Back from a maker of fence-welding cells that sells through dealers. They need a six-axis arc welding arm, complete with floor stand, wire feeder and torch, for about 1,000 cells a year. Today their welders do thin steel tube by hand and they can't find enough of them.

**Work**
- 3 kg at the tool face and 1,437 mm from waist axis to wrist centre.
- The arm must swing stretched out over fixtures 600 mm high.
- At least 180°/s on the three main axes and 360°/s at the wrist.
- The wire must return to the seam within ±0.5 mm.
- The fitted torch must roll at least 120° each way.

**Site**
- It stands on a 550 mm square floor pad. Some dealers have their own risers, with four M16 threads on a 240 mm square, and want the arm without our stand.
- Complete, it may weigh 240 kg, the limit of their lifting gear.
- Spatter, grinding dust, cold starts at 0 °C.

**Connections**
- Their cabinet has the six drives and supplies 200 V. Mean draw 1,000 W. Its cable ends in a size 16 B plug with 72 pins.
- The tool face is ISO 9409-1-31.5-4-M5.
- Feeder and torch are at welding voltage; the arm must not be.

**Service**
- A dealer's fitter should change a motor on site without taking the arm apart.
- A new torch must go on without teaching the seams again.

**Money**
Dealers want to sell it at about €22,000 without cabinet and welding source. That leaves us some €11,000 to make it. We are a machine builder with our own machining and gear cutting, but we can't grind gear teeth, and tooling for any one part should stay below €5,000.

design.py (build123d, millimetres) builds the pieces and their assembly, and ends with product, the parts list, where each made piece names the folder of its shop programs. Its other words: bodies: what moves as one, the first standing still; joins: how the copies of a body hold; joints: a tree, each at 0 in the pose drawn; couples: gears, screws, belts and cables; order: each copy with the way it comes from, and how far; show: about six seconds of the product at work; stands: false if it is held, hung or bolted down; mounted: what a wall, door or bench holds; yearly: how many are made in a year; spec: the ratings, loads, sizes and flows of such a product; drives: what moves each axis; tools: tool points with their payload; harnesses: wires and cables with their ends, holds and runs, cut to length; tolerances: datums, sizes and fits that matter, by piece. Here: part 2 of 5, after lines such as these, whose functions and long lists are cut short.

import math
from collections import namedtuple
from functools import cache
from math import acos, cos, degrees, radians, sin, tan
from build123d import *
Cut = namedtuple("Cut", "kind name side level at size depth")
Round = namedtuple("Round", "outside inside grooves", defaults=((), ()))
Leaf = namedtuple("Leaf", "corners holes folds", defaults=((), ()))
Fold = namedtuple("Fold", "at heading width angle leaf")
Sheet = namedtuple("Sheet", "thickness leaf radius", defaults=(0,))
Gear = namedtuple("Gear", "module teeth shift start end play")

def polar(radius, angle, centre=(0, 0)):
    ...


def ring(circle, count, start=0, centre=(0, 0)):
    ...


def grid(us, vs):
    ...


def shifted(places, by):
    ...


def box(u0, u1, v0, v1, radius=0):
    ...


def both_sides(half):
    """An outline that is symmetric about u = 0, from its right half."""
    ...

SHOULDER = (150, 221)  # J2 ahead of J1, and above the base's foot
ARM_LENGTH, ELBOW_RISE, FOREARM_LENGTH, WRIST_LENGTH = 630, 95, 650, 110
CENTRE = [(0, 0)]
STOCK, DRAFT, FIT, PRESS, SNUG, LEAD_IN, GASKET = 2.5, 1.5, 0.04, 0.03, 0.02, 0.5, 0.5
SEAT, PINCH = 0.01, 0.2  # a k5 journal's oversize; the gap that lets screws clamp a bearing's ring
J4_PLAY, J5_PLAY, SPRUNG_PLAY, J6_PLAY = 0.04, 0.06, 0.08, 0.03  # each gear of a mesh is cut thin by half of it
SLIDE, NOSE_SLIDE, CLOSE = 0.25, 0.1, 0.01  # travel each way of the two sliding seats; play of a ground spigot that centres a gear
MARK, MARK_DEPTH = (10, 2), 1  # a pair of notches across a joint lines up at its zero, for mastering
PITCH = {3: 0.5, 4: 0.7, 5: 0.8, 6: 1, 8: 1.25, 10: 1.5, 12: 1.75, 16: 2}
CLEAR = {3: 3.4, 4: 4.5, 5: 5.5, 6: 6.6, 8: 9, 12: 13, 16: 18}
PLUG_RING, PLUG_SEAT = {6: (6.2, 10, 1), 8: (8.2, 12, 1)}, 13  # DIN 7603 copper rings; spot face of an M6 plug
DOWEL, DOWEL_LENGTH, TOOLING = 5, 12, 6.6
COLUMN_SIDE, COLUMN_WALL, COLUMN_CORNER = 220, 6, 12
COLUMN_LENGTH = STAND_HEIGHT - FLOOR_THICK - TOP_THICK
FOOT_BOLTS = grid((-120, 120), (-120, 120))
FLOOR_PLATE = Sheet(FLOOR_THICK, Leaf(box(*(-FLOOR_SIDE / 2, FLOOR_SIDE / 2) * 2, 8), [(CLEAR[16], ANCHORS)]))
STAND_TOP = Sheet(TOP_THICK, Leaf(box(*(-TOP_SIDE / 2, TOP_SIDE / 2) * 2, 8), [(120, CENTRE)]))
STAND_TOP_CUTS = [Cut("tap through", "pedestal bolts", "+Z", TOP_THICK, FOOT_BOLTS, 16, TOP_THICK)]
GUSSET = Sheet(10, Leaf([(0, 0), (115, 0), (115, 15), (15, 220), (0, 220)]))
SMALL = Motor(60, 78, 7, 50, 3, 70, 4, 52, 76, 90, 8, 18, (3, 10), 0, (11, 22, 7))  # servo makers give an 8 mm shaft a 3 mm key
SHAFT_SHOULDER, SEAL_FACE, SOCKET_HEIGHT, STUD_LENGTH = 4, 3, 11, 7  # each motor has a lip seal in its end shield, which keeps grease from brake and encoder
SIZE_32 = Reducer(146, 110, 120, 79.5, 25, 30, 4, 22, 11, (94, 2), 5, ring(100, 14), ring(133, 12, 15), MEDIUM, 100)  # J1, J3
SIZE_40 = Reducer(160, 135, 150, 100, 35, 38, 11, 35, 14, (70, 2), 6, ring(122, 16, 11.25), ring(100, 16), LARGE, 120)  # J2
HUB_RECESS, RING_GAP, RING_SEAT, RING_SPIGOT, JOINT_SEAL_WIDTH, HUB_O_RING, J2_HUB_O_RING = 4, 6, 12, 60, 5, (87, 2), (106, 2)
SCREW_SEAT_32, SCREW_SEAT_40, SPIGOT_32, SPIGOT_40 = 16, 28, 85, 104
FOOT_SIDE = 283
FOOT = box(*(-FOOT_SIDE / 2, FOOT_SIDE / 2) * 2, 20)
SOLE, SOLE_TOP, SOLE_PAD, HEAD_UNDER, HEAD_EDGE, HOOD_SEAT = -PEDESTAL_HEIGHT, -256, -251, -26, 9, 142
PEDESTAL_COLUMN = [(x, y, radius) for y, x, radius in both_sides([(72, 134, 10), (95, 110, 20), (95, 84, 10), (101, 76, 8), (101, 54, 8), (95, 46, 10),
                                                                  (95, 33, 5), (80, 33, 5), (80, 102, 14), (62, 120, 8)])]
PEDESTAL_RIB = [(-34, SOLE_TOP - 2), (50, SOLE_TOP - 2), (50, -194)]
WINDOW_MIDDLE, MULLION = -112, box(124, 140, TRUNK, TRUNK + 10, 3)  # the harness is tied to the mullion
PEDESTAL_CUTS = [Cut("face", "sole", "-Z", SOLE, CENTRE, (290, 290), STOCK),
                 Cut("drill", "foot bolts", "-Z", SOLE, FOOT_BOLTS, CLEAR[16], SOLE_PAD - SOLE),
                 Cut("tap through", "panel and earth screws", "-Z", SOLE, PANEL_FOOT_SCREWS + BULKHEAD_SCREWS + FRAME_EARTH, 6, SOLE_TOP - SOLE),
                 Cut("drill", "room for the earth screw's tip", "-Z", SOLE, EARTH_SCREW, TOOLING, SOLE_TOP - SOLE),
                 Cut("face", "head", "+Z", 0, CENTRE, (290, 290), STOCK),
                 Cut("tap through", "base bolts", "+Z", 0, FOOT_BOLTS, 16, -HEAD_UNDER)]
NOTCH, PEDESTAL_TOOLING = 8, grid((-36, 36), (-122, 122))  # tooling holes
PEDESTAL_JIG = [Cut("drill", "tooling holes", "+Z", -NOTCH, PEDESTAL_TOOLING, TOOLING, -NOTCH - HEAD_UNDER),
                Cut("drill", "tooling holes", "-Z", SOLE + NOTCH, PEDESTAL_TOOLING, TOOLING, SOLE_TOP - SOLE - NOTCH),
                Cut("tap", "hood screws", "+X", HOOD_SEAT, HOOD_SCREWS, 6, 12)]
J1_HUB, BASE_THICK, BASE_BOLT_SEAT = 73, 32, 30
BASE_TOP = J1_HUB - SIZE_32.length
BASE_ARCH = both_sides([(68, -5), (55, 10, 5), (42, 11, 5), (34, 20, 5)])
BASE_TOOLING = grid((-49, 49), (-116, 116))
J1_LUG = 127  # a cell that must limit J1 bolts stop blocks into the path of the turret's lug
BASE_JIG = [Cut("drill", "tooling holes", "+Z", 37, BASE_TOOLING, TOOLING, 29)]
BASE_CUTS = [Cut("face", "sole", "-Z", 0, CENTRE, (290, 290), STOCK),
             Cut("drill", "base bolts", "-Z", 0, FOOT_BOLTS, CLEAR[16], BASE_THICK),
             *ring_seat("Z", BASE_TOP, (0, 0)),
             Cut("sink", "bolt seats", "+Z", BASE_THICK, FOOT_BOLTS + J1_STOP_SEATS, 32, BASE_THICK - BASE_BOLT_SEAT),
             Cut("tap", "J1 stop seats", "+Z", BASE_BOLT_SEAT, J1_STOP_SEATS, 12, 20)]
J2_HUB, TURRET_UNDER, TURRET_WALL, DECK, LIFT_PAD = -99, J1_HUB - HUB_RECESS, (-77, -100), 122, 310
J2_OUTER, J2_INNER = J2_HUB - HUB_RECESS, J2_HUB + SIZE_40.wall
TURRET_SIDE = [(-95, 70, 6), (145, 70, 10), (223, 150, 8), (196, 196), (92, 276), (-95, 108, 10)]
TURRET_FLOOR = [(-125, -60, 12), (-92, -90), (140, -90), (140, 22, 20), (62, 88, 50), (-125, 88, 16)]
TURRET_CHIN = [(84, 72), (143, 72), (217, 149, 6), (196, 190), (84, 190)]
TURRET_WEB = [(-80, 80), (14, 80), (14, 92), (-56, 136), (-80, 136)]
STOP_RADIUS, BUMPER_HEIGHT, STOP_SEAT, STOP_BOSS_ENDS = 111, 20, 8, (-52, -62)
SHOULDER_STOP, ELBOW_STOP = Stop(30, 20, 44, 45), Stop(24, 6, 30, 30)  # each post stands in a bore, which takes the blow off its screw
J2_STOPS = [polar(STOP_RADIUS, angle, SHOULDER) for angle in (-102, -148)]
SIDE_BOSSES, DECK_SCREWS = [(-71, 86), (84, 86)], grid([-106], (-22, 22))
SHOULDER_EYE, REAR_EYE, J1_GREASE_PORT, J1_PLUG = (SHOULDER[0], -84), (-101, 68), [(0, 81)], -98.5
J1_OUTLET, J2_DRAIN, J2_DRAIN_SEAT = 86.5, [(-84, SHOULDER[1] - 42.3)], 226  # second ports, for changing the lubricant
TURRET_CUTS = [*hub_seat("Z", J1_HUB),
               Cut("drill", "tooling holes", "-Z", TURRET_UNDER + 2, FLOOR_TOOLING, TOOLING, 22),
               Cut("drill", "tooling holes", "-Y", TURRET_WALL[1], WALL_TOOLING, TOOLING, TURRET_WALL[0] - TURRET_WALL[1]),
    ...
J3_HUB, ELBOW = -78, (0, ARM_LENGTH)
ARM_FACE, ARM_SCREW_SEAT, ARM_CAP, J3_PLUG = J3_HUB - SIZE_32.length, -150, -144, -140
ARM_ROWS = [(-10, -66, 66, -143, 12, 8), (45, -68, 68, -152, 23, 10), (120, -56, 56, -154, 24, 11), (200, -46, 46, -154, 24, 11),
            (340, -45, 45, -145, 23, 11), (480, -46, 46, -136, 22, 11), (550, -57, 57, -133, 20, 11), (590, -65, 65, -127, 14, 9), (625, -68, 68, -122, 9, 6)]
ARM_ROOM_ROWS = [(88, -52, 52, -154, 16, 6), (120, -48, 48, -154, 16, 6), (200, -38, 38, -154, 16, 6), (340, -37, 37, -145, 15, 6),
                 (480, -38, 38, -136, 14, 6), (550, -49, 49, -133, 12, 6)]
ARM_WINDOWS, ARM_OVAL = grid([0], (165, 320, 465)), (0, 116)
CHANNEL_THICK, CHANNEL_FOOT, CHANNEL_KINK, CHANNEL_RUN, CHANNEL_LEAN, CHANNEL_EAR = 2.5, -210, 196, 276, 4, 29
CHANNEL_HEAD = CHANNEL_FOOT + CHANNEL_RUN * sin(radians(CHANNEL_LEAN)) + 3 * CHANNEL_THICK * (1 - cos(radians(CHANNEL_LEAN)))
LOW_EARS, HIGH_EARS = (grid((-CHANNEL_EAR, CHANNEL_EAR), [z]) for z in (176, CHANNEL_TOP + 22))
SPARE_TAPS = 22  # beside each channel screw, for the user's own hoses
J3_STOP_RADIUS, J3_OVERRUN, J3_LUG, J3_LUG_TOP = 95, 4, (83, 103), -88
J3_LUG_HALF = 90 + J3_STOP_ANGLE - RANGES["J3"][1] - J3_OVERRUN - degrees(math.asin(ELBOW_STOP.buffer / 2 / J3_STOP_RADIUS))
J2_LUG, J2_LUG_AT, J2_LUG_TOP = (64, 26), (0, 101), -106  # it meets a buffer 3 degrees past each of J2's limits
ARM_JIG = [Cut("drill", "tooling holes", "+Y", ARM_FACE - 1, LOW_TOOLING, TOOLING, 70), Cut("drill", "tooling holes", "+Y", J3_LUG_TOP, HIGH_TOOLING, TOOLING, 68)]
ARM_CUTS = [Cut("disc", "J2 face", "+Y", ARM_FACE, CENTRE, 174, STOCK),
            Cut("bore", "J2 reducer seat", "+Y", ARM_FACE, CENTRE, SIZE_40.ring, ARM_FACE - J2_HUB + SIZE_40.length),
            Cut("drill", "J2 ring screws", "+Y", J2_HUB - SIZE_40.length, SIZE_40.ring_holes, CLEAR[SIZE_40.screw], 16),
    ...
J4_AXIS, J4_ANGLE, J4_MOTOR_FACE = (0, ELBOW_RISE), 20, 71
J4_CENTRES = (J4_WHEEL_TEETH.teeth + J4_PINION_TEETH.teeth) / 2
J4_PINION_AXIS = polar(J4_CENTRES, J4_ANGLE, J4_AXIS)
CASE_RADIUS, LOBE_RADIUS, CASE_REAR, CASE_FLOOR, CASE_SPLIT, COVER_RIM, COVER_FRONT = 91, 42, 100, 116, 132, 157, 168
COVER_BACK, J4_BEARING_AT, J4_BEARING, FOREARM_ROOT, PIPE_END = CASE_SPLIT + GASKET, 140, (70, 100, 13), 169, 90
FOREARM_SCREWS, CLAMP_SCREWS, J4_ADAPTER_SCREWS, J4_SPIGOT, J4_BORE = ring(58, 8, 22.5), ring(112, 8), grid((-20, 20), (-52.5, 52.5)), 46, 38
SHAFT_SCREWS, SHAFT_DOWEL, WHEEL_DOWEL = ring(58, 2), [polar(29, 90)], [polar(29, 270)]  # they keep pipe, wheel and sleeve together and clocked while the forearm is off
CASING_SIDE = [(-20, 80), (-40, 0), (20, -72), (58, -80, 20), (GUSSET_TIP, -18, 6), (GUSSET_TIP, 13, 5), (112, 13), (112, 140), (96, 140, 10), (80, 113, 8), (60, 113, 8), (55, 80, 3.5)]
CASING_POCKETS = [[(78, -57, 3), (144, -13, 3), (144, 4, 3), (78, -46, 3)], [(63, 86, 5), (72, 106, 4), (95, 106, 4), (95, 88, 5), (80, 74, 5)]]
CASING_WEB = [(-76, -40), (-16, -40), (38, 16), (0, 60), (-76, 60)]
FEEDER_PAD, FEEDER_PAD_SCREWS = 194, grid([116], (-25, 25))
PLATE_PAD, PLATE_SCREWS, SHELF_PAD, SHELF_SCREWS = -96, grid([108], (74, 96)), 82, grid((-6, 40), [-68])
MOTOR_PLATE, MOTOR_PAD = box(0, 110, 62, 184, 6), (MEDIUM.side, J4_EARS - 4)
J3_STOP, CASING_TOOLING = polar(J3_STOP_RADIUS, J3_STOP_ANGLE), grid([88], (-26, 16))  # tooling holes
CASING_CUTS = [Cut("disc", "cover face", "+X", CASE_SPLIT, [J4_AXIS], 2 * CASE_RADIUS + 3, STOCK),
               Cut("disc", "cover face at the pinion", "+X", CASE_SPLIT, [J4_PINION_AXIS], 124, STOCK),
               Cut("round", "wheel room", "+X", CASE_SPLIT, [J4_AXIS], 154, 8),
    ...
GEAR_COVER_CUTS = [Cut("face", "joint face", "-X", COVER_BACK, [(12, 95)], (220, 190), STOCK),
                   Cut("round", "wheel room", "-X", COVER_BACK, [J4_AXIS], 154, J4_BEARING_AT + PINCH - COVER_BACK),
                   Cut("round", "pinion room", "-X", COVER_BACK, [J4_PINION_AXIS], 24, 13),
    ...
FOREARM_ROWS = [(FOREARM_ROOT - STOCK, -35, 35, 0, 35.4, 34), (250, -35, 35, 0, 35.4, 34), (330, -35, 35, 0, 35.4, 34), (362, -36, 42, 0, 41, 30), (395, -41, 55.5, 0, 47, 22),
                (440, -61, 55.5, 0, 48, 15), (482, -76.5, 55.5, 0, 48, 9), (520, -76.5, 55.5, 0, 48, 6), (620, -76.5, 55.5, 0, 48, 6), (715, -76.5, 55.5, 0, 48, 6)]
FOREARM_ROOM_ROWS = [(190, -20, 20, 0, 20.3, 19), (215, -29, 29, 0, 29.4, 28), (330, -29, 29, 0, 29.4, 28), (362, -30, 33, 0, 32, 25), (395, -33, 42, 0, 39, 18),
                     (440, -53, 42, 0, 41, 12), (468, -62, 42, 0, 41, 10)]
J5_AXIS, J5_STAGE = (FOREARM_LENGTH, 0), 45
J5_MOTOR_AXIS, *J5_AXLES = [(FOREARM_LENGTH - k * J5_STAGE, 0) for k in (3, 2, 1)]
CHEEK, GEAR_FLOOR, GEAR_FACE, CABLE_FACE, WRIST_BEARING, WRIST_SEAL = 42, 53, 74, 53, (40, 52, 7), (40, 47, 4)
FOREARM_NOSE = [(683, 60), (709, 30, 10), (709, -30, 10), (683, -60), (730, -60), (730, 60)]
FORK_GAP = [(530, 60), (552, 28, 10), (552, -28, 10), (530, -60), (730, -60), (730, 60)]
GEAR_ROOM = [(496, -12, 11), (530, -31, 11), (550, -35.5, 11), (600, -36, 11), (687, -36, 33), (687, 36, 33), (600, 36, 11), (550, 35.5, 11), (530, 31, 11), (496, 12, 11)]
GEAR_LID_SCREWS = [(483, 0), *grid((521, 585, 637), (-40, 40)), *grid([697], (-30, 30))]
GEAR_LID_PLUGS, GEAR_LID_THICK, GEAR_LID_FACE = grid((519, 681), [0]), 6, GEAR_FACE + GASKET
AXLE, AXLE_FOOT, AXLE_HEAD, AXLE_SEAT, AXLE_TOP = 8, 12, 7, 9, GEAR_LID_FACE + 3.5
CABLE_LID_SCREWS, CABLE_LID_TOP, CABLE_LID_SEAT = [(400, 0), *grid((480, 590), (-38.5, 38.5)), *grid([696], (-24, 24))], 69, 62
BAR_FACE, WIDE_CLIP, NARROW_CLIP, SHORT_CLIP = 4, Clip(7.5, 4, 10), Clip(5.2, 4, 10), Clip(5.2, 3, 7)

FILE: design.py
BAR_CLIP, WRIST_CLIP = (425, -7), (565, 16)
SMALL_MOTOR_SCREWS, MOTOR_POCKET = ring(SMALL.circle, 4, 45), (63, 63)  # the screws come from behind the motor, so that it draws out with its pinion
POINTER_TIP, FIXTURE_TAP, FIXTURE_SEAT = 52, [(635, -49)], 45.5
# The line bore passes both cheeks, and the other side's set-up is probed in it.
FOREARM_CUTS = [Cut("face", "cable lid face", "+Y", CABLE_FACE, [(545, 0)], (340, 100), STOCK + 1),
                Cut("bore", "left bearing seat", "+Y", CABLE_FACE, [J5_AXIS], WRIST_BEARING[1] - SNUG, WRIST_BEARING[2]),
                *(Cut("line bore", "left shoulder and right seal seat", "+Y", CABLE_FACE - WRIST_BEARING[2], [J5_AXIS], WRIST_SEAL[1] - stock, CABLE_FACE + GEAR_FLOOR - 3) for stock in (3, 1, 0)),
                Cut("pocket", "motor seat", "+Y", STOCK - CHEEK, [J5_MOTOR_AXIS], MOTOR_POCKET, STOCK + GASKET),
                Cut("register", "motor register", "+Y", -CHEEK, [J5_MOTOR_AXIS], SMALL.pilot, 4),
                Cut("tap through", "cable lid screws", "+Y", CABLE_FACE, [*CABLE_LID_SCREWS, WRIST_CLIP], 4, 14),
                Cut("tap through", "harness clip", "+Y", BAR_FACE, [BAR_CLIP], 4, 8),
                Cut("notch", "J5 zero mark", "+Y", CABLE_FACE, [(FOREARM_NOSE[1][0], 0)], MARK, MARK_DEPTH),
                Cut("face", "gear lid face", "-Y", -GEAR_FACE, [(585, 0)], (260, 100), STOCK + 1),
                Cut("pocket", "gear room", "-Y", -GEAR_FACE, CENTRE, GEAR_ROOM, GEAR_FACE - GEAR_FLOOR),
                Cut("bore", "right bearing seat", "-Y", -GEAR_FLOOR, [J5_AXIS], WRIST_BEARING[1] - SNUG, WRIST_BEARING[2]),
                Cut("round", "pinion passage", "-Y", -GEAR_FLOOR, [J5_MOTOR_AXIS], 32, 9),
                Cut("sink", "ways to the rear motor taps", "-Y", -GEAR_FACE, shifted(SMALL_MOTOR_SCREWS[1:3], J5_MOTOR_AXIS), 8, GEAR_FACE - GEAR_FLOOR),
                Cut("tap through", "motor screws", "-Y", -GEAR_FLOOR, shifted(SMALL_MOTOR_SCREWS, J5_MOTOR_AXIS), 4, GEAR_FLOOR - CHEEK - GASKET),
                Cut("flat ream", "axles", "-Y", -GEAR_FLOOR, J5_AXLES, AXLE_FOOT, AXLE_SEAT),
                Cut("tap", "gear lid screws", "-Y", -GEAR_FACE, GEAR_LID_SCREWS, 4, 9),
                Cut("face", "root", "-X", FOREARM_ROOT, CENTRE, (2 * POINTER_TIP + 4, 74), STOCK + 1),
                Cut("notch", "J4 zero mark", "-X", FOREARM_ROOT, [(POINTER_TIP, 0)], MARK, MARK_DEPTH),
                Cut("bore", "sleeve pilot", "-X", FOREARM_ROOT, CENTRE, J4_SPIGOT, 5),
                Cut("tap", "forearm screws", "-X", FOREARM_ROOT, FOREARM_SCREWS, 5, 13),
                Cut("ream", "dowel", "-X", FOREARM_ROOT, SHAFT_DOWEL, DOWEL + SNUG, 7),
                Cut("sink", "mastering fixture seat", "+Z", FIXTURE_SEAT + STOCK, FIXTURE_TAP, 16, STOCK),
                Cut("tap", "mastering fixture", "+Z", FIXTURE_SEAT, FIXTURE_TAP, 5, 7)]
# The J5 train lies along -y from the forearm's middle.
J5_PINION_TEETH, J5_FIRST_TEETH, J5_SECOND_TEETH = Gear(1, 28, 0, -20, -12, J5_PLAY), Gear(1, 62, 0, 0, 8, J5_PLAY), Gear(1, 68, 0, 0, 4, SPRUNG_PLAY)
CLUSTER_TEETH, J5_OUTPUT_TEETH, CLUSTER_LENGTH, SHIM = Gear(1, 22, 0, 9, 19, SPRUNG_PLAY), Gear(1, 68, 0, 58, 64, SPRUNG_PLAY), 20, 0.5
CLUSTER_AT = (GEAR_FLOOR + GEAR_LID_FACE - CLUSTER_LENGTH) / 2  # midway between the thrust washers
J5_PINION = Round([(30, -20), (30, -12), (16, -12), (16, -SHAFT_SHOULDER)], [(SMALL.shaft, -20), (SMALL.shaft, -SHAFT_SHOULDER)])
CLUSTER_PINION = Round([(18 + PRESS, 0), (18 + PRESS, 9), (24, 9), (24, CLUSTER_TEETH.end), (16, CLUSTER_TEETH.end), (16, CLUSTER_LENGTH)], [(12, 0), (12, CLUSTER_LENGTH)])
PINION_WASHER = Sheet(3, Leaf(14, [(CLEAR[3], CENTRE)]))
J5_FIRST_WHEEL = Round([(64, 0), (64, J5_FIRST_TEETH.end)], [(18, 0), (18, J5_FIRST_TEETH.end)])
# A scissor wheel turns on the hub of the second wheel, and another on the output wheel's, each behind a ring. Springs lie half in either wheel and spread the pair against both flanks of its pinion.
# At 32 N each, six give the output 5.2 N m, more than the torch's weight asks, and two give the second wheel as much at J5. A 3 mm pin holds a pair wound up until it is in mesh.
SCISSOR_TEETH, SCISSOR_BORE, SCISSOR_HUB, SCISSOR_RING, RING_GROOVE = Gear(1, 68, 0, 0, 3, SPRUNG_PLAY), 45, 5, (43.8, 49.8, 0.9), 1
SCISSOR_TURN, SCISSOR_SEAT = degrees(SPRUNG_PLAY / (SCISSOR_TEETH.teeth / 2)), SCISSOR_BORE - FIT
SPRING_WIRE, SPRING_OUTER, SPRING_COILS, SPRING_FREE, SPRING_FITTED, SPRING_RADIUS = 0.7, 4, 8.5, 14, 10, 27
OUTPUT_SPRINGS, SECOND_SPRINGS, RECESS_CORNER = 6, 2, 1.2


def spring_seats(side, level, count, slack, pin_angle, width):
    """Recesses that stand off each end of the springs by slack, and the hole for the setting pin."""
    recess = box(-3, 3, -SPRING_FITTED / 2 - slack[0], SPRING_FITTED / 2 + slack[1], RECESS_CORNER)
    return [Cut("recess", "spring seats", side, level, ring(2 * SPRING_RADIUS, count), recess, SPRING_OUTER / 2), Cut("drill", "setting pin", side, level, [polar(SPRING_RADIUS, pin_angle)], 3, width)]


SCISSOR_BLANK = Sheet(SCISSOR_TEETH.end, Leaf(70, [(SCISSOR_BORE - 2, CENTRE)]))
SCISSOR_CUTS = [Cut("bore", "hub seat", "-Z", 0, CENTRE, SCISSOR_BORE, SCISSOR_TEETH.end + 0.5),
                *spring_seats("-Z", 0, OUTPUT_SPRINGS, (1.5, -SPRING_RADIUS * radians(SCISSOR_TURN)), 30, SCISSOR_TEETH.end)]
SECOND_RING, SECOND_END, OUTPUT_RING = J5_SECOND_TEETH.end + SCISSOR_TEETH.end, J5_SECOND_TEETH.end + SCISSOR_HUB, J5_OUTPUT_TEETH.start - SCISSOR_TEETH.end
J5_SECOND_WHEEL = Round([(70, 0), (70, J5_SECOND_TEETH.end), (SCISSOR_SEAT, J5_SECOND_TEETH.end), (SCISSOR_SEAT, SECOND_END)], [(18, 0), (18, SECOND_END)], [(SCISSOR_RING[0], SECOND_RING, SECOND_RING + RING_GROOVE)])
J5_SECOND_CUTS = spring_seats("+Z", J5_SECOND_TEETH.end, SECOND_SPRINGS, (0, 0.5), 30, J5_SECOND_TEETH.end)
WRIST_BOSS, TRUNNION_SPIGOT, TRUNNION_SCREWS, OUTPUT_SCREW_SEAT, TRUNNION_SCREW_SEAT = 41, 23, ring(30, 6), 58, 53
J5_JOURNAL, J5_SHIM = WRIST_BEARING[0] - SNUG, (40.1, 44, 0.3)  # the journals slide in with retaining compound; the shim is picked at assembly to take up the end play
J5_DOWEL = [polar(15.5, 90)]
J5_OUTPUT = Round([(TRUNNION_SPIGOT - FIT, 38), (TRUNNION_SPIGOT - FIT, WRIST_BOSS), (J5_JOURNAL, WRIST_BOSS), (J5_JOURNAL, GEAR_FLOOR), (SCISSOR_SEAT, GEAR_FLOOR),
                   (SCISSOR_SEAT, J5_OUTPUT_TEETH.start), (70, J5_OUTPUT_TEETH.start), (70, J5_OUTPUT_TEETH.end)], (), [(SCISSOR_RING[0], OUTPUT_RING - RING_GROOVE, OUTPUT_RING)])
J5_OUTPUT_CUTS = [Cut("sink", "screw heads", "+Z", J5_OUTPUT_TEETH.end, TRUNNION_SCREWS, 7.5, J5_OUTPUT_TEETH.end - OUTPUT_SCREW_SEAT), Cut("drill", "screws", "+Z", OUTPUT_SCREW_SEAT, TRUNNION_SCREWS, CLEAR[4], 17),
                  *spring_seats("-Z", J5_OUTPUT_TEETH.start, OUTPUT_SPRINGS, (0.5, 0), -30, J5_OUTPUT_TEETH.end - J5_OUTPUT_TEETH.start), Cut("ream", "dowel", "-Z", WRIST_BOSS, J5_DOWEL, DOWEL, 6)]
TRUNNION_FACE, COIL_CLIP, COIL_SLANT = 57, (15.5, 90), 10  # the clip on the inner end of the harness coil: radius and angle of its screw, and its turn toward the bore
TRUNNION = Round([(TRUNNION_SPIGOT - FIT, 38), (TRUNNION_SPIGOT - FIT, WRIST_BOSS), (J5_JOURNAL, WRIST_BOSS), (J5_JOURNAL, CABLE_FACE + J5_SHIM[2]), (43, CABLE_FACE + J5_SHIM[2]), (43, TRUNNION_FACE)],
                 [(19, 38), (19, TRUNNION_FACE)])
TRUNNION_CUTS = [Cut("sink", "screw heads", "+Z", TRUNNION_FACE, TRUNNION_SCREWS, 7.5, TRUNNION_FACE - TRUNNION_SCREW_SEAT), Cut("drill", "screws", "+Z", TRUNNION_SCREW_SEAT, TRUNNION_SCREWS, CLEAR[4], 12),
                 Cut("tap", "harness clip", "+Z", TRUNNION_FACE, [polar(*COIL_CLIP)], SHORT_CLIP.screw, 7.5)]

# ---- Wrist body and J6: x runs from J5 to the flange
WRIST_REAR, WRIST_FRONT, WRIST_HALF, J6_MOTOR_FACE, J6_BEARING = -48, 86, 39.5, 44, (35, 60, 10)
J6_PINION_TEETH, J6_WHEEL_TEETH = Gear(0.7, 12, 0.4, -37.5, -30.2, J6_PLAY), Gear(0.7, 74, -0.4, 74.5, 81.5, J6_PLAY)
J6_PINION_AXIS = (0, J6_PINION_TEETH.module * (J6_PINION_TEETH.teeth + J6_WHEEL_TEETH.teeth) / 2)
J6_PINION_BEARING, J6_PINION_BEARING_AT, J6_FLOOR = (17, 26, 5), -21, 67
# The nose ring stands off the body, so that its screws clamp the bearing's outer ring on the body's ledge; an O-ring closes the gap.
J6_BEARING_AT, NOSE_BACK, NOSE_O_RING = WRIST_FRONT - 2, WRIST_FRONT + PINCH, (61, 1.5)
NOSE_GROOVE, NOSE_GROOVE_FLOOR = 64.4, WRIST_FRONT + 0.8 * NOSE_O_RING[1]
WRIST_SIDE = [(WRIST_REAR - 9, -41), (WRIST_FRONT + 9, -41), (WRIST_FRONT + 9, 41), (WRIST_FRONT - 1, 41, 6), (68, 68, 16), (WRIST_REAR - 9, 68)]
NOSE_SCREWS, BACK_SCREWS, J6_WHEEL_SCREWS, J6_TAP_FACE, NOSE_SCREW_SEAT = ring(69, 6), grid((-35.5, 35.5), (-24, 50)), ring(19, 4), 55, 93
WRIST_ROOM, J6_PORTS, J6_PLUG = box(-32, 32, -35, 62, 10), [(68.5, 35), (73, -14)], -38
BODY_CLIP_FACE, BODY_CLIP = 3, (10, -17)  # a rib holds the J6 wires before their plugs
WRIST_CUTS = [Cut("face", "rear face", "-X", WRIST_REAR, [(0, 13)], (90, 116), STOCK),
              Cut("pocket", "motor seat", "-X", J6_MOTOR_FACE - STOCK, [J6_PINION_AXIS], MOTOR_POCKET, STOCK + GASKET),
              Cut("register", "motor register", "-X", J6_MOTOR_FACE, [J6_PINION_AXIS], SMALL.pilot, 3.5),
              Cut("bore", "pinion bearing seat", "-X", J6_MOTOR_FACE + 3.5, [J6_PINION_AXIS], J6_PINION_BEARING[1], -J6_PINION_BEARING_AT - 3),
              Cut("sink", "pinion room", "-X", J6_MOTOR_FACE + 3.5, [J6_PINION_AXIS], 15, 36.7),
              Cut("tap", "rear cover screws", "-X", WRIST_REAR, BACK_SCREWS, 3, 7),
              Cut("face", "front face", "+X", WRIST_FRONT, [(0, 2)], (90, 92), STOCK),
              Cut("round", "wheel room", "+X", WRIST_FRONT, CENTRE, 53.4, WRIST_FRONT - J6_FLOOR),
              Cut("register", "bearing recess", "+X", WRIST_FRONT, CENTRE, J6_BEARING[1] + 2 * NOSE_SLIDE, WRIST_FRONT - J6_BEARING_AT),
              Cut("sink", "ways to the motor taps", "+X", WRIST_FRONT, shifted(SMALL_MOTOR_SCREWS, J6_PINION_AXIS), 8, WRIST_FRONT - J6_TAP_FACE),
              Cut("tap through", "motor screws", "+X", J6_TAP_FACE, shifted(SMALL_MOTOR_SCREWS, J6_PINION_AXIS), 4, J6_TAP_FACE - J6_MOTOR_FACE - GASKET),
              Cut("tap", "nose screws", "+X", WRIST_FRONT, NOSE_SCREWS, 3, 11),
              *(cut for side, level in (("+Y", WRIST_BOSS), ("-Y", -WRIST_BOSS)) for cut in (
                  Cut("face", "trunnion face", side, level, CENTRE, (46, 46), STOCK),
                  Cut("round", "trunnion pilot", side, level, CENTRE, TRUNNION_SPIGOT - 0.4, 10),
                  Cut("chamfer", "trunnion pilot", side, level, CENTRE, TRUNNION_SPIGOT, 1),
                  Cut("tap through", "trunnion screws", side, level, TRUNNION_SCREWS, 4, 9))),
              Cut("line bore", "both trunnion pilots", "-Y", -WRIST_BOSS, CENTRE, TRUNNION_SPIGOT, 2 * WRIST_BOSS + 1),
              Cut("ream", "wheel dowel", "-Y", -WRIST_BOSS, J5_DOWEL, DOWEL + SNUG, 6.5),
              Cut("sink", "plug seats", "-Y", -WRIST_HALF, J6_PORTS, PLUG_SEAT, WRIST_HALF + J6_PLUG),
              Cut("drill", "grease ways", "-Y", J6_PLUG, J6_PORTS, 5, -J6_PLUG - 3),
              Cut("tap", "grease ports", "-Y", J6_PLUG, J6_PORTS, 6, 9),
              Cut("notch", "J5 zero mark", "+Y", WRIST_HALF, [(62, 0)], MARK, MARK_DEPTH)]
WRIST_JIG = [Cut("tap", "harness clip", "-X", BODY_CLIP_FACE, [BODY_CLIP], 4, 8)]
WRIST_BACK = Sheet(2, Leaf(box(-39, 39, -40, 67, 6), [(CLEAR[3], BACK_SCREWS)]))
J6_JOURNAL, J6_COLLAR = J6_PINION_BEARING[0] + SEAT, J6_PINION_BEARING_AT + J6_PINION_BEARING[2]
J6_PINION = Round([(10.36, J6_PINION_TEETH.start), (10.36, J6_PINION_BEARING_AT), (J6_JOURNAL, J6_PINION_BEARING_AT), (J6_JOURNAL, J6_COLLAR), (19, J6_COLLAR), (19, -SHAFT_SHOULDER)],
                  [(CLEAR[3], J6_PINION_TEETH.start), (CLEAR[3], -18.5), (SMALL.shaft, -18.5), (SMALL.shaft, -SHAFT_SHOULDER)], [(7.1, J6_PINION_TEETH.end, J6_PINION_BEARING_AT)])
J6_PINION_CUTS = [Cut("notch", "keyway", "+Z", -SHAFT_SHOULDER, [(3.7, 0)], (6, SMALL.key[0]), 12.5)]
J6_WHEEL_BACK = 72
J6_WHEEL = Round([(30, J6_WHEEL_BACK), (30, 74.5), (52.64, 74.5), (52.64, 81.5), (42, 81.5), (42, J6_BEARING_AT)], [(10, J6_WHEEL_BACK), (10, J6_BEARING_AT)])
J6_WHEEL_CUTS = [Cut("drill", "screws", "+Z", J6_BEARING_AT, J6_WHEEL_SCREWS, CLEAR[4], 12)]
NOSE = Round([(78, NOSE_BACK), (78, 95.5), (75, 97), (68, 97), (68, 102)],
             [(NOSE_GROOVE, NOSE_BACK), (NOSE_GROOVE, NOSE_GROOVE_FLOOR), (J6_BEARING[1], NOSE_GROOVE_FLOOR), (J6_BEARING[1], 94), (51, 94), (51, 95), (45, 95), (45, 98), (47, 98), (47, 102)])
NOSE_CUTS = [Cut("sink", "screw heads", "+Z", 102, NOSE_SCREWS, 6, 102 - NOSE_SCREW_SEAT), Cut("drill", "screws", "+Z", NOSE_SCREW_SEAT, NOSE_SCREWS, CLEAR[3], NOSE_SCREW_SEAT - WRIST_FRONT),
             Cut("notch", "J6 zero mark", "+Z", 102, [(30, 0)], MARK, MARK_DEPTH)]
# The tool face is ISO 9409-1-31.5-4-M5.
TOOL_SCREWS, TOOL_PIN = ring(31.5, 4, 45), [polar(31.5 / 2, 90)]
FLANGE = Round([(10 - CLOSE, 80), (10 - CLOSE, J6_BEARING_AT + PINCH), (J6_BEARING[0], J6_BEARING_AT + PINCH), (J6_BEARING[0], 94), (40, 94), (40, WRIST_LENGTH)])
FLANGE_CUTS = [Cut("bore", "centring bore", "+Z", WRIST_LENGTH, CENTRE, 20, 6), Cut("tap", "tool screws", "+Z", WRIST_LENGTH, TOOL_SCREWS, 5, 9),
               Cut("ream", "pin hole", "+Z", WRIST_LENGTH, TOOL_PIN, DOWEL, 6), Cut("notch", "J6 zero mark", "+Z", WRIST_LENGTH, [(23, 0)], MARK, MARK_DEPTH),
               Cut("tap", "wheel screws", "-Z", J6_BEARING_AT + PINCH, J6_WHEEL_SCREWS, 4, 10)]

# ---- Torch: x runs out of the flange
INSULATOR_THICK, BRACKET_SCREWS, TORCH_LINE, NECK_BEND, NECK_ANGLE, NECK_RADIUS, TORCH_GRIP, TORCH_TAIL = 16, ring(52, 4), 140, 318, 45, 90, 40, 10
INSULATOR = Round([(20 - 0.1, -4), (20 - 0.1, 0), (66, 0), (66, INSULATOR_THICK)])
BRACKET_DOWELS, SADDLE_DOWELS, TORCH_PIN = ring(54, 2, 22.5), [(115, 11), (145, -11)], [(130, 0)]  # they bring the tool point back after a change of torch
INSULATOR_CUTS = [Cut("sink", "screw heads", "+Z", INSULATOR_THICK, TOOL_SCREWS, 9.5, 11), Cut("drill", "tool screws", "+Z", 5, TOOL_SCREWS, CLEAR[5], 5),
                  Cut("tap through", "bracket screws", "+Z", INSULATOR_THICK, BRACKET_SCREWS, 5, INSULATOR_THICK), Cut("ream", "bracket dowels", "+Z", INSULATOR_THICK, BRACKET_DOWELS, DOWEL, 6),
                  Cut("ream", "pin hole", "-Z", 0, TOOL_PIN, DOWEL, 7)]
TORCH_COLLARS, SADDLE_FOOT, SADDLE_HALF, CAP_TOP = (109, 151), 96, 33, 168
SADDLE_FROM, SADDLE_TO, TORCH_UNDER = TORCH_COLLARS[0] + 0.1, TORCH_COLLARS[1], TORCH_LINE - TORCH_GRIP / 2
SADDLE_SCREWS, CAP_SCREWS = grid((119, 141), [0]), grid((119, 141), (-26.5, 26.5))
BRACKET_THICK, BRACKET_BEND = 10, 25  # outside radius
BRACKET_LEG = SADDLE_FOOT - BRACKET_BEND
BRACKET_ARM = Leaf(both_sides([(18, 0), (18, 115, 8)]))
TORCH_BRACKET = Sheet(BRACKET_THICK, Leaf(both_sides([(35, -35, 34), (35, 18, 30), (18, 48, 30), (18, BRACKET_LEG)]), (), [Fold((0, BRACKET_LEG), 90, 36, 90, BRACKET_ARM)]), BRACKET_BEND - BRACKET_THICK)
TORCH_BRACKET_CUTS = [Cut("drill", "insulator screws", "-Z", 0, BRACKET_SCREWS, CLEAR[5], BRACKET_THICK),
                      Cut("ream", "insulator dowels", "-Z", 0, BRACKET_DOWELS, DOWEL + SNUG, BRACKET_THICK + 1),
                      Cut("drill", "saddle screws", "+Y", SADDLE_FOOT, [(y, x - INSULATOR_THICK) for x, y in SADDLE_SCREWS], CLEAR[6], BRACKET_THICK),
                      Cut("ream", "saddle dowels", "+Y", SADDLE_FOOT, [(y, x - INSULATOR_THICK) for x, y in SADDLE_DOWELS], DOWEL + SNUG, BRACKET_THICK + 1)]
SADDLE_OUTLINE = both_sides([(18, SADDLE_FOOT, 3), (SADDLE_HALF, 116, 5), (SADDLE_HALF, TORCH_LINE - 0.5)])
CAP_OUTLINE = both_sides([(SADDLE_HALF, TORCH_LINE + 0.5), (SADDLE_HALF, CAP_TOP, 2)])
SADDLE_CUTS = [Cut("tap", "bracket screws", "-Z", SADDLE_FOOT, SADDLE_SCREWS, 6, 16.5), Cut("ream", "bracket dowels", "-Z", SADDLE_FOOT, SADDLE_DOWELS, DOWEL, 6),
               Cut("tap", "cap screws", "+Z", TORCH_LINE - 0.5, CAP_SCREWS, 5, 13), Cut("ream", "torch pin", "+Z", TORCH_UNDER + 0.5, TORCH_PIN, DOWEL, 6.5)]
CAP_CUTS = [Cut("drill", "cap screws", "+Z", CAP_TOP, CAP_SCREWS, CLEAR[5], CAP_TOP - TORCH_LINE)]


# ---- Features
AXES = {"X": Vector(1, 0, 0), "Y": Vector(0, 1, 0), "Z": Vector(0, 0, 1)}
CUT = Mode.SUBTRACT


def on(axis, level):
    """The sketch plane across an axis: (y, z) on X, (x, z) on Y, (x, y) on Z."""
    return {"X": Plane.YZ.offset(level), "Y": Plane.XZ.offset(-level), "Z": Plane.XY.offset(level)}[axis]


def outward(side):
    return AXES[side[1]] * (1 if side[0] == "+" else -1)


def outline(size, at=CENTRE, corner=0):
    """A sketch at each place: a circle for a number, a rectangle for (width, height), else a polygon of (u, v, radius)."""
    with BuildSketch() as one:
        if isinstance(size, list):
            Polygon(*(c[:2] for c in size), align=None)
            for u, v, radius in (c for c in size if len(c) > 2 and c[2]):
                fillet(one.vertices().sort_by_distance((u, v, 0))[0], radius)
        elif isinstance(size, tuple):
            RectangleRounded(*size, corner) if corner else Rectangle(*size)
        else:
            Circle(size / 2)
    with BuildSketch() as pattern:
        with Locations(*at):
            add(one.sketch)
    return pattern.sketch


def pad(axis, start, end, sketch, mode=Mode.ADD, draft=0, edge=0):
    """Extrudes a sketch from one level to another, with draft and a radius on the far edge."""
    way = AXES[axis] * (1 if end > start else -1)
    for face in (on(axis, start) * sketch).faces():
        with BuildPart() as feature:
            extrude(face if face.normal_at().dot(way) > 0 else -face, abs(end - start), taper=draft)
            if edge:
                fillet(feature.faces().sort_by(Axis((0, 0, 0), way))[-1].edges(), edge)
        add(feature.part, mode=mode)


def spun(rows, places=(Location(),), mode=Mode.ADD):
    """Revolves (diameter, z, radius) rows about z, at each place."""
    with BuildPart() as feature:
        revolve((Plane.XZ * outline([(d / 2, *rest) for d, *rest in rows])).faces(), Axis.Z)
    add([place * feature.part for place in places], mode=mode)


def blend(radius):
    """Rounds the corners where the last feature meets the piece."""
    fillet(edges(Select.NEW), radius)


def cove(u, v, way, radius):
    """The section of a fillet in a corner that opens toward way along u, and up along v."""
    far, top = u + way * (radius + 1), v + radius + 1
    return outline([(u - way, v - 1), (far, v - 1), (far, v), (u, v, radius), (u, top), (u - way, top)])


def mouths(side, level, at):
    """A frame at each place on a face, with z out of the metal."""
    return [Plane(on(side[1], level).from_local_coords(p), z_dir=outward(side)).location for p in at]


def with_lead_ins(rows, way):
    """Turned rows with a chamfer on each proud corner, screw holes apart; way is 1 outside and -1 in a bore."""
    closed, result = [(rows[0][0] - 9 * way, rows[0][1]), *rows, (rows[-1][0] - 9 * way, rows[-1][1])], []
    for before, (d, z), after in zip(closed, closed[1:], closed[2:]):
        if d < 6:
            result.append((d, z))
        elif before[1] == z and after[0] == d and (d - before[0]) * way > 2:
            result += [(d - 2 * LEAD_IN * way, z), (d, z + LEAD_IN)]
        elif after[1] == z and before[0] == d and (d - after[0]) * way > 2:
            result += [(d, z - LEAD_IN), (d - 2 * LEAD_IN * way, z)]
        else:
            result.append((d, z))
    return result


def turned(section):
    axis = [(0, section.outside[0][1]), (0, section.outside[-1][1])]
    spun([*with_lead_ins(section.outside, 1), *reversed(with_lead_ins(section.inside, -1) if section.inside else axis)])
    for root, start, end in section.grooves:
        spun([(root, start), (root + 8, start), (root + 8, end), (root, end)], mode=CUT)


def pilot_hole(cut):
    """Diameter and full depth of the drill that goes before a blind tap or reamer."""
    return (cut.size - PITCH[cut.size], cut.depth + 3 * PITCH[cut.size]) if cut.kind == "tap" else (round(cut.size - 0.2, 1), cut.depth + (0.6 if cut.kind == "flat ream" else 1))


def machined(cuts):
    """Cuts the faces, seats and holes of a list."""
    for cut in cuts:
        kind, _, side, level, at, size, depth = cut
        axis, out, places = side[1], 1 if side[0] == "+" else -1, mouths(side, level, at)
        if kind in ("face", "disc"):
            pad(axis, level, level + out * (depth + 1), outline(size, at), CUT)
        elif kind in ("pocket", "notch"):
            pad(axis, level + out, level - out * depth, outline(size, at, min(size) / 2 - 0.01 if kind == "notch" else 10.5), CUT)
        elif kind == "recess":
            for u, v in at:
                pad(axis, level + out, level - out * depth, Pos(u, v) * Rot(0, 0, degrees(math.atan2(v, u))) * outline(size), CUT)
        elif kind == "flats":
            with BuildSketch() as waste:
                Circle(max(size))
                Rectangle(*size, mode=CUT)
            pad(axis, level, level - out * depth, waste.sketch, CUT)
        elif kind == "groove":
            spun([(size[0], 1), (size[1], 1), (size[1], -depth), (size[0], -depth)], places, CUT)
        elif kind in ("tap", "ream", "flat ream"):
            drill, deep = pilot_hole(cut)
            spun([(0, 0), (size, 0), (size, -depth), (drill, -depth), (drill, -deep), (0, -deep - drill / 2 * tan(radians(20)) * (kind != "flat ream"))], places, CUT)
        elif kind in ("bore", "chamfer"):
            spun([(0, 1), (size, 1), (size, 0), (size + 2 * LEAD_IN, 0), (size, -LEAD_IN), (size, -depth), (0, -depth)], places, CUT)
        else:
            floor = -depth - (0 if kind in ("sink", "round", "register") else 2 * PITCH[size] + 1 if "tap" in kind else 1)
            spun([(0, 1), (size, 1), (size, floor), (0, floor)], places, CUT)


def leaf_sketch(leaf):
    with BuildSketch() as flat:
        add(outline(leaf.corners))
        for size, at in leaf.holes:
            add(outline(size, at, 1.5), mode=CUT)
    return flat.sketch


def bend_frames(sheet, fold):
    """The frames of a fold's edge, of its axis and of the flat beyond it."""
    edge, rise = Pos(*fold.at) * Rot(0, 0, fold.heading - 90), sheet.thickness + sheet.radius if fold.angle > 0 else -sheet.radius
    return edge, edge * Pos(0, 0, rise), edge * Pos(0, 0, rise) * Rot(fold.angle, 0, 0) * Pos(0, 0, -rise)


def folded(sheet, leaf=None, frame=Location()):
    """Extrudes a flat of sheet metal, then each bend on its edges and the flat beyond it."""
    leaf, thick = leaf or sheet.leaf, sheet.thickness
    extrude((frame * leaf_sketch(leaf)).faces(), thick, dir=Plane(frame).z_dir)
    for fold in leaf.folds:
        edge, hinge, flat = (frame * place for place in bend_frames(sheet, fold))
        section = edge * Plane.XZ.location * outline((fold.width, thick), [(0, thick / 2)])
        revolve(section.faces(), Axis(hinge.position, Plane(hinge).x_dir * fold.angle), abs(fold.angle))
        folded(sheet, fold.leaf, flat)


def toothed(gear):
    """Cuts the gaps of a 20 degree involute gear, with a tooth on +x."""
    module, teeth, shift = gear[:3]
    pitch, slope = module * teeth / 2, radians(20)
    base, root, tip = pitch * cos(slope), pitch + (shift - 1.25) * module, pitch + (shift + 1.05) * module
    half_tooth = 90 / teeth + degrees((shift * module * tan(slope) - gear.play / 4) / pitch)

    def flank(radius, side):
        roll = acos(min(base / radius, 1))
        half_gap = 180 / teeth - half_tooth + degrees(tan(roll) - roll - tan(slope) + slope)
        return polar(radius, 180 / teeth + side * half_gap)

    foot = max(base, root)
    with BuildSketch() as gap:
        with BuildLine():
            for side in (-1, 1):
                Spline(*(flank(foot + (tip - foot) * (k / 6) ** 1.5, side) for k in range(7)))
                if foot > root:
                    Line(flank(root, side), flank(foot, side))
            Line(flank(root, -1), flank(root, 1))
            Polyline(flank(tip, -1), polar(tip + module, 180 / teeth), flank(tip, 1))
        make_face()
    with BuildPart() as cutter:
        pad("Z", gear.start, gear.end, gap.sketch)
    add([Rot(0, 0, 360 * k / teeth) * cutter.part for k in range(teeth)], mode=CUT)


def even(rows, step=18):
    """Rows at even steps, on curves that pass through the given ones without overshooting."""
    rates = [[(v - u) / (b[0] - a[0]) for u, v in zip(a, b)] for a, b in zip(rows, rows[1:])]
    slopes = [rates[0], *([2 * p * q / (p + q) if p * q > 0 else 0 for p, q in zip(a, b)] for a, b in zip(rates, rates[1:])), rates[-1]]
    count, result = round((rows[-1][0] - rows[0][0]) / step), []
    for i in range(count + 1):
        place = rows[0][0] + (rows[-1][0] - rows[0][0]) * i / count
        k = max(j for j in range(len(rows) - 1) if rows[j][0] <= place)
        span = rows[k + 1][0] - rows[k][0]
        t = (place - rows[k][0]) / span
        result.append([(1 + 2 * t) * (1 - t) ** 2 * a + t * (1 - t) ** 2 * span * p + t * t * (3 - 2 * t) * b + t * t * (t - 1) * span * q
                       for a, b, p, q in zip(rows[k], rows[k + 1], slopes[k], slopes[k + 1])])
    return result


def lofted(axis, rows):
    """Lofts rounded sections that lean in from the parting by the draft."""
    sections, lean = [], tan(radians(DRAFT))
    for level, start, end, middle, half, radius in even(rows):
        low, high = half + start * lean, half - end * lean
        corners = [(0, middle - half), (end, middle - high, radius), (end, middle + high, radius),
                   (0, middle + half), (start, middle + low, radius), (start, middle - low, radius)]
        sections.append((on(axis, level) * outline(corners)).face())
    loft(sections)


def octagon(flats):
    with BuildSketch() as sketch:
        RegularPolygon(flats / 2, 8, major_radius=False, rotation=22.5)
        fillet(sketch.vertices(), flats / 16)
    return sketch.sketch


def hexagon(flats):
    with BuildSketch() as sketch:
        RegularPolygon(flats / 2, 6, major_radius=False)
    return sketch.sketch


def motor_flange(motor):
    with BuildSketch() as sketch:
        Rectangle(motor.side, motor.side)
        Circle(motor.corners / 2, mode=Mode.INTERSECT)
    return sketch.sketch


def keyway(motor, start, end):
    """DIN 6885 keyway in a hub on the motor's shaft."""
    pad("Z", start, end, outline(box(0, keyway_top(motor), -motor.key[0] / 2, motor.key[0] / 2)), CUT)


def keyway_top(motor):
    return motor.shaft / 2 + 0.4 * motor.key[0] + 0.2


def sheet_piece(sheet, cuts=()):
    with BuildPart() as piece:
        folded(sheet)
        machined(cuts)
    return piece.part


def turned_piece(section, cuts=(), gear=None):
    with BuildPart() as piece:
        turned(section)
        machined(cuts)
        if gear:
            toothed(gear)
    return piece.part


def cast_piece(skin, room, cuts):
    with BuildPart() as piece:
        add(skin)
        add(room, mode=CUT)
        machined(cuts)
    return piece.part


# ---- Stand
def make_floor_plate():
    return sheet_piece(FLOOR_PLATE)


def make_stand_column():
    with BuildPart() as column:
        with BuildSketch():
            RectangleRounded(COLUMN_SIDE, COLUMN_SIDE, COLUMN_CORNER)
            offset(amount=-COLUMN_WALL, mode=CUT)
        extrude(amount=COLUMN_LENGTH)
    return column.part


def make_stand_gusset():
    return sheet_piece(GUSSET)


def make_stand_top():
    return sheet_piece(STAND_TOP, STAND_TOP_CUTS)


# ---- Castings: the skin with its machining stock, the room that the cores leave, and the piece
def pedestal_skin():
    with BuildPart() as skin:
        pad("Z", SOLE_TOP, SOLE - STOCK, outline(FOOT), draft=DRAFT)
        pad("Z", HEAD_UNDER, STOCK, outline(FOOT), draft=DRAFT)
        pad("Z", SOLE_TOP, HEAD_UNDER, outline(PEDESTAL_COLUMN))
        fillet([e for f in skin.faces().filter_by(Plane.XY) for w in f.inner_wires() for e in w.edges()], 5)
        pad("Y", -FOOT_SIDE, FOOT_SIDE, cove(-FOOT_SIDE / 2, HEAD_UNDER, 1, HEAD_EDGE), CUT)
        for side in (-1, 1):
            pad("X", -FOOT_SIDE, FOOT_SIDE, cove(side * FOOT_SIDE / 2, HEAD_UNDER, -side, HEAD_EDGE), CUT)
        pad("Z", SOLE_TOP, SOLE_PAD, outline(36, FOOT_BOLTS), draft=10)
        for side in (-1, 1):
            pad("Y", 82 * side, 93 * side, outline(PEDESTAL_RIB))
            for face, floor in ((STOCK, -NOTCH), (SOLE - STOCK, SOLE + NOTCH)):
                pad("Z", face, floor, outline((124, 80), [(0, 138 * side)], 16), CUT, draft=40)
        pad("X", 130, HOOD_SEAT, outline((140, 156), [(0, WINDOW_MIDDLE)], 6))
    return skin.part


def pedestal_room():
    with BuildPart() as room:
        pad("X", 110, 150, outline((88, 140), [(0, WINDOW_MIDDLE)], 14))
        pad("Z", SOLE_TOP, HEAD_UNDER, outline(MULLION), CUT)
    return room.part


def make_pedestal():
    return cast_piece(pedestal_skin(), pedestal_room(), PEDESTAL_JIG + PEDESTAL_CUTS)


def base_skin():
    with BuildPart() as skin:
        pad("Z", -STOCK, BASE_THICK, outline(FOOT), draft=DRAFT, edge=4)
        spun([(0, 20), (190, 20), (190, BASE_THICK - 1), (164, BASE_THICK + 1, 8), (154, BASE_TOP + STOCK), (0, BASE_TOP + STOCK)])
        pad("Z", 20, 47, outline((20, 40), [(128, 0)], 4), draft=3, edge=2)  # J1 zero mark
        blend(5)
        pad("Z", 20, 37, outline((26, 36), BASE_TOOLING, 12), draft=5, edge=2)
        blend(3)
    return skin.part


def base_room():
    with BuildPart() as room:
        for axis in "XY":
            for side in (-1, 1):
                pad(axis, 100 * side, 150 * side, outline(BASE_ARCH))
    return room.part


def make_base():
    return cast_piece(base_skin(), base_room(), BASE_JIG + BASE_CUTS)

def turret_skin():
    with BuildPart() as skin:
        pad("Y", *TURRET_WALL, outline(TURRET_SIDE), draft=DRAFT, edge=4)
        pad("Y", TURRET_WALL[0], J2_INNER - 3, outline(TURRET_CHIN), edge=3)
        spun([(0, J2_OUTER - STOCK), (168, J2_OUTER - STOCK), (170, TURRET_WALL[0]), (169, J2_INNER + STOCK), (0, J2_INNER + STOCK)], mouths("+Y", 0, [SHOULDER]))
        pad("Y", -90, J2_OUTER - STOCK, outline(SHOULDER_STOP.buffer + 2, J2_STOPS), draft=5)
        blend(3)
        pad("Y", -90, J2_OUTER - STOCK, outline(28, SIDE_BOSSES), draft=5)
        blend(3)
        pad("Z", TURRET_UNDER + 2, 93, outline(TURRET_FLOOR), edge=4)
        pad("Z", 80, TURRET_UNDER - STOCK, outline(150))
        pad("Z", 80, J1_HUB + SIZE_32.wall + STOCK, outline(143))
        pad("Z", 80, DECK + STOCK, outline(box(-123, -83, -40, 86, 14)))
        blend(5)
        pad("Z", 80, 53, outline((22, 40), [(J1_LUG, 0)], 4), edge=2)  # J1 stop lug
        pad("X", 124, 138, outline(TURRET_WEB))
        for place, end in zip(J2_STOPS, STOP_BOSS_ENDS):
            spun([(0, TURRET_WALL[0] - 2), (38, TURRET_WALL[0] - 2), (26, end, 2), (0, end)], mouths("+Y", 0, [place]))
        pad("Z", 295, LIFT_PAD + STOCK, outline(30, [SHOULDER_EYE]))
        blend(3)
        pad("Y", TURRET_WALL[1] + 4, J2_INNER - 4, outline(box(200, J2_DRAIN_SEAT + STOCK, J2_DRAIN[0][1] - 11, J2_DRAIN[0][1] + 14, 3)))
        pad("X", -86, 86, cove(TURRET_WALL[0], 93, 1, 4))
    return skin.part


def turret_room():
    with BuildPart() as room:
        pad("Z", 60, 105, outline(SPIGOT_32 - 2 * STOCK))
        pad("Y", -112, -55, outline(SPIGOT_40 - 2 * STOCK, [SHOULDER]))
        pad("Y", J2_INNER + STOCK, -45, outline(172, [SHOULDER]))
    return room.part


def make_turret():
    return cast_piece(turret_skin(), turret_room(), TURRET_CUTS)


def j3_lug_outline():
    inner, outer = ([polar(radius, side * J3_LUG_HALF - 90, ELBOW) for side in (-1, 0, 1)] for radius in J3_LUG)
    with BuildSketch() as sketch:
        with BuildLine():
            ThreePointArc(*inner)
            Line(inner[2], outer[2])
            ThreePointArc(*outer)
            Line(outer[0], inner[0])
        make_face()
        fillet(sketch.vertices(), 3)
    return sketch.sketch


def lower_arm_skin():
    with BuildPart() as skin:
        lofted("Z", ARM_ROWS)
        spun([(0, ARM_FACE + STOCK), (171, ARM_FACE + STOCK), (169, -161, 12), (0, -161)], mouths("+Y", 0, CENTRE))
        blend(5)
        spun([(0, ARM_FACE + STOCK), (150, ARM_FACE + STOCK), (149, -134, 8), (118, ARM_CAP, 6), (0, ARM_CAP)], mouths("+Y", 0, [ELBOW]))
        blend(5)
        pad("Y", -172, CHANNEL_FOOT - STOCK, outline((19, 19 + SPARE_TAPS), shifted(LOW_EARS, (0, SPARE_TAPS / 2)), 7), draft=2)
        blend(5)
        pad("Y", -152, CHANNEL_HEAD - STOCK, outline((19, 19 + SPARE_TAPS), shifted(HIGH_EARS, (0, -SPARE_TAPS / 2)), 7), draft=2)
        blend(5)
        pad("Y", -135, J2_LUG_TOP, outline(J2_LUG, [J2_LUG_AT], 4), edge=2)
        pad("Y", -122, J3_LUG_TOP, j3_lug_outline(), edge=2)
    return skin.part


def lower_arm_room():
    with BuildPart() as room:
        lofted("Z", ARM_ROOM_ROWS)
        pad("Y", -145, -100, outline((20, 32), ARM_WINDOWS, 9.5))
        pad("Y", -160, -195, outline((56, 50), [ARM_OVAL], 24))
        spun([(0, ARM_SCREW_SEAT - STOCK), (121, ARM_SCREW_SEAT - STOCK, 3), (127, -190), (0, -190)], mouths("+Y", 0, CENTRE))
        pad("Y", J2_HUB - SIZE_40.length + STOCK, -95, outline(SIZE_40.ring - 2 * STOCK))
        spun([(0, ARM_CAP + 2), (108, ARM_CAP + 2, 4), (126, ARM_CAP - 12), (0, ARM_CAP - 12)], mouths("+Y", 0, [ELBOW]))  # dished cap
    return room.part


def make_lower_arm():
    return cast_piece(lower_arm_skin(), lower_arm_room(), ARM_JIG + ARM_CUTS)


def gear_case_outline():
    """Round the J4 wheel and its pinion."""
    touch = degrees(acos((CASE_RADIUS - LOBE_RADIUS) / J4_CENTRES))
    wheel = [polar(CASE_RADIUS, J4_ANGLE + a, J4_AXIS) for a in (touch, 180, -touch)]
    lobe = [polar(LOBE_RADIUS, J4_ANGLE + a, J4_PINION_AXIS) for a in (-touch, 0, touch)]
    with BuildSketch() as sketch:
        with BuildLine():
            ThreePointArc(*wheel)
            Line(wheel[2], lobe[0])
            ThreePointArc(*lobe)
            Line(lobe[2], wheel[0])
        make_face()
    return sketch.sketch


def elbow_casing_skin():
    outer, inner = J3_HUB - HUB_RECESS, J3_HUB + SIZE_32.wall
    with BuildPart() as skin:
        pad("X", CASE_SPLIT + STOCK, CASE_REAR + 1, gear_case_outline(), draft=DRAFT, edge=3)
        pad("X", 110, CASE_REAR - STOCK, outline(102, [J4_AXIS]))
        pad("Y", inner - 2, outer + 2, outline(CASING_SIDE), edge=3)
        spun([(0, outer - STOCK), (150, outer - STOCK), (154, inner - 1, 3), (143, inner - 1), (143, inner + STOCK), (0, inner + STOCK)], mouths("+Y", 0, CENTRE))
        pad("X", 102, 111, outline(CASING_WEB))
        pad("Y", -70, outer - STOCK, outline(34, [J3_STOP]))
        pad("Y", -75, PLATE_PAD - STOCK, outline((31, 44), [(114.5, 85)], 5))
        pad("Z", 170, FEEDER_PAD + STOCK, outline((27, 76), [(116, 0)], 6))
        blend(3)
        pad("X", CASE_REAR + 1, 109, outline(MOTOR_PLATE))
        pad("X", CASE_FLOOR, CASE_REAR - STOCK, outline(MOTOR_PAD, [J4_PINION_AXIS], 24))
        pad("Z", -38, 132, cove(CASE_REAR + 2, inner - 2, -1, 5))
        pad("Z", 60, SHELF_PAD + STOCK, outline((64, 17), [(16, -68)], 5))
        for pocket in CASING_POCKETS:
            pad("Y", outer + 2, outer + 7, outline(pocket), CUT, edge=2)
    return skin.part


def elbow_casing_room():
    with BuildPart() as room:
        pad("Y", -95, -45, outline(SPIGOT_32 - 2 * STOCK))
        spun([(0, 90), (69, 90), (69, CASE_FLOOR), (148, CASE_FLOOR, 4), (150, 145), (0, 145)], mouths("+X", 0, [J4_AXIS]))
    return room.part


def make_elbow_casing():
    return cast_piece(elbow_casing_skin(), elbow_casing_room(), CASING_CUTS)


def j4_gear_cover_skin():
    with BuildPart() as skin:
        pad("X", COVER_BACK - STOCK, COVER_RIM + 1, gear_case_outline(), draft=DRAFT, edge=2)
        spun([(0, 150), (148, 150), (148, COVER_RIM), (132, COVER_RIM + 3, 5), (120, COVER_FRONT + STOCK), (0, COVER_FRONT + STOCK)], mouths("+X", 0, [J4_AXIS]))
    return skin.part


def j4_gear_cover_room():
    with BuildPart() as room:
        spun([(0, 120), (150, 120), (148, J4_BEARING_AT - STOCK, 3), (87, J4_BEARING_AT - STOCK), (86, 180), (0, 180)], mouths("+X", 0, [J4_AXIS]))
    return room.part


def make_j4_gear_cover():
    return cast_piece(j4_gear_cover_skin(), j4_gear_cover_room(), GEAR_COVER_CUTS)


def forearm_skin():
    with BuildPart() as skin:
        lofted("X", FOREARM_ROWS)
        pad("Y", -90, 70, outline(FOREARM_NOSE), CUT)
        pad("Y", 28, POINTER_TIP, outline((13, 14), [(FOREARM_ROOT + 4.5, 0)], 2), draft=2)  # J4 pointer
    return skin.part


def forearm_room():
    with BuildPart() as room:
        lofted("X", FOREARM_ROOM_ROWS)
        pad("X", 150, 200, outline(J4_BORE))
        pad("Y", 20, 66, outline([(408, -22, 8), (465, -29, 8), (490, -29), (490, 29), (465, 29, 8), (408, 22, 8)]))
        pad("Y", -10, 25, outline(box(450, 490, -24, 24, 5)))
        pad("Y", STOCK - CHEEK, 66, outline((65, 66), [J5_MOTOR_AXIS], 11))
        pad("Y", -CHEEK, CHEEK, outline(FORK_GAP))
        pad("Y", -GEAR_FLOOR - STOCK, -88, outline([(502, -9, 5), (550, -32, 10), (683, -32, 30), (683, 32, 30), (550, 32, 10), (502, 9, 5)]))
        pad("Y", -70, 66, outline(42, [J5_AXIS]))
        pad("Z", -50, 50, outline((12, 8), [(BAR_CLIP[0], BAR_FACE - 4)], 2), CUT)  # the wrist harness is clipped to this bar
    return room.part
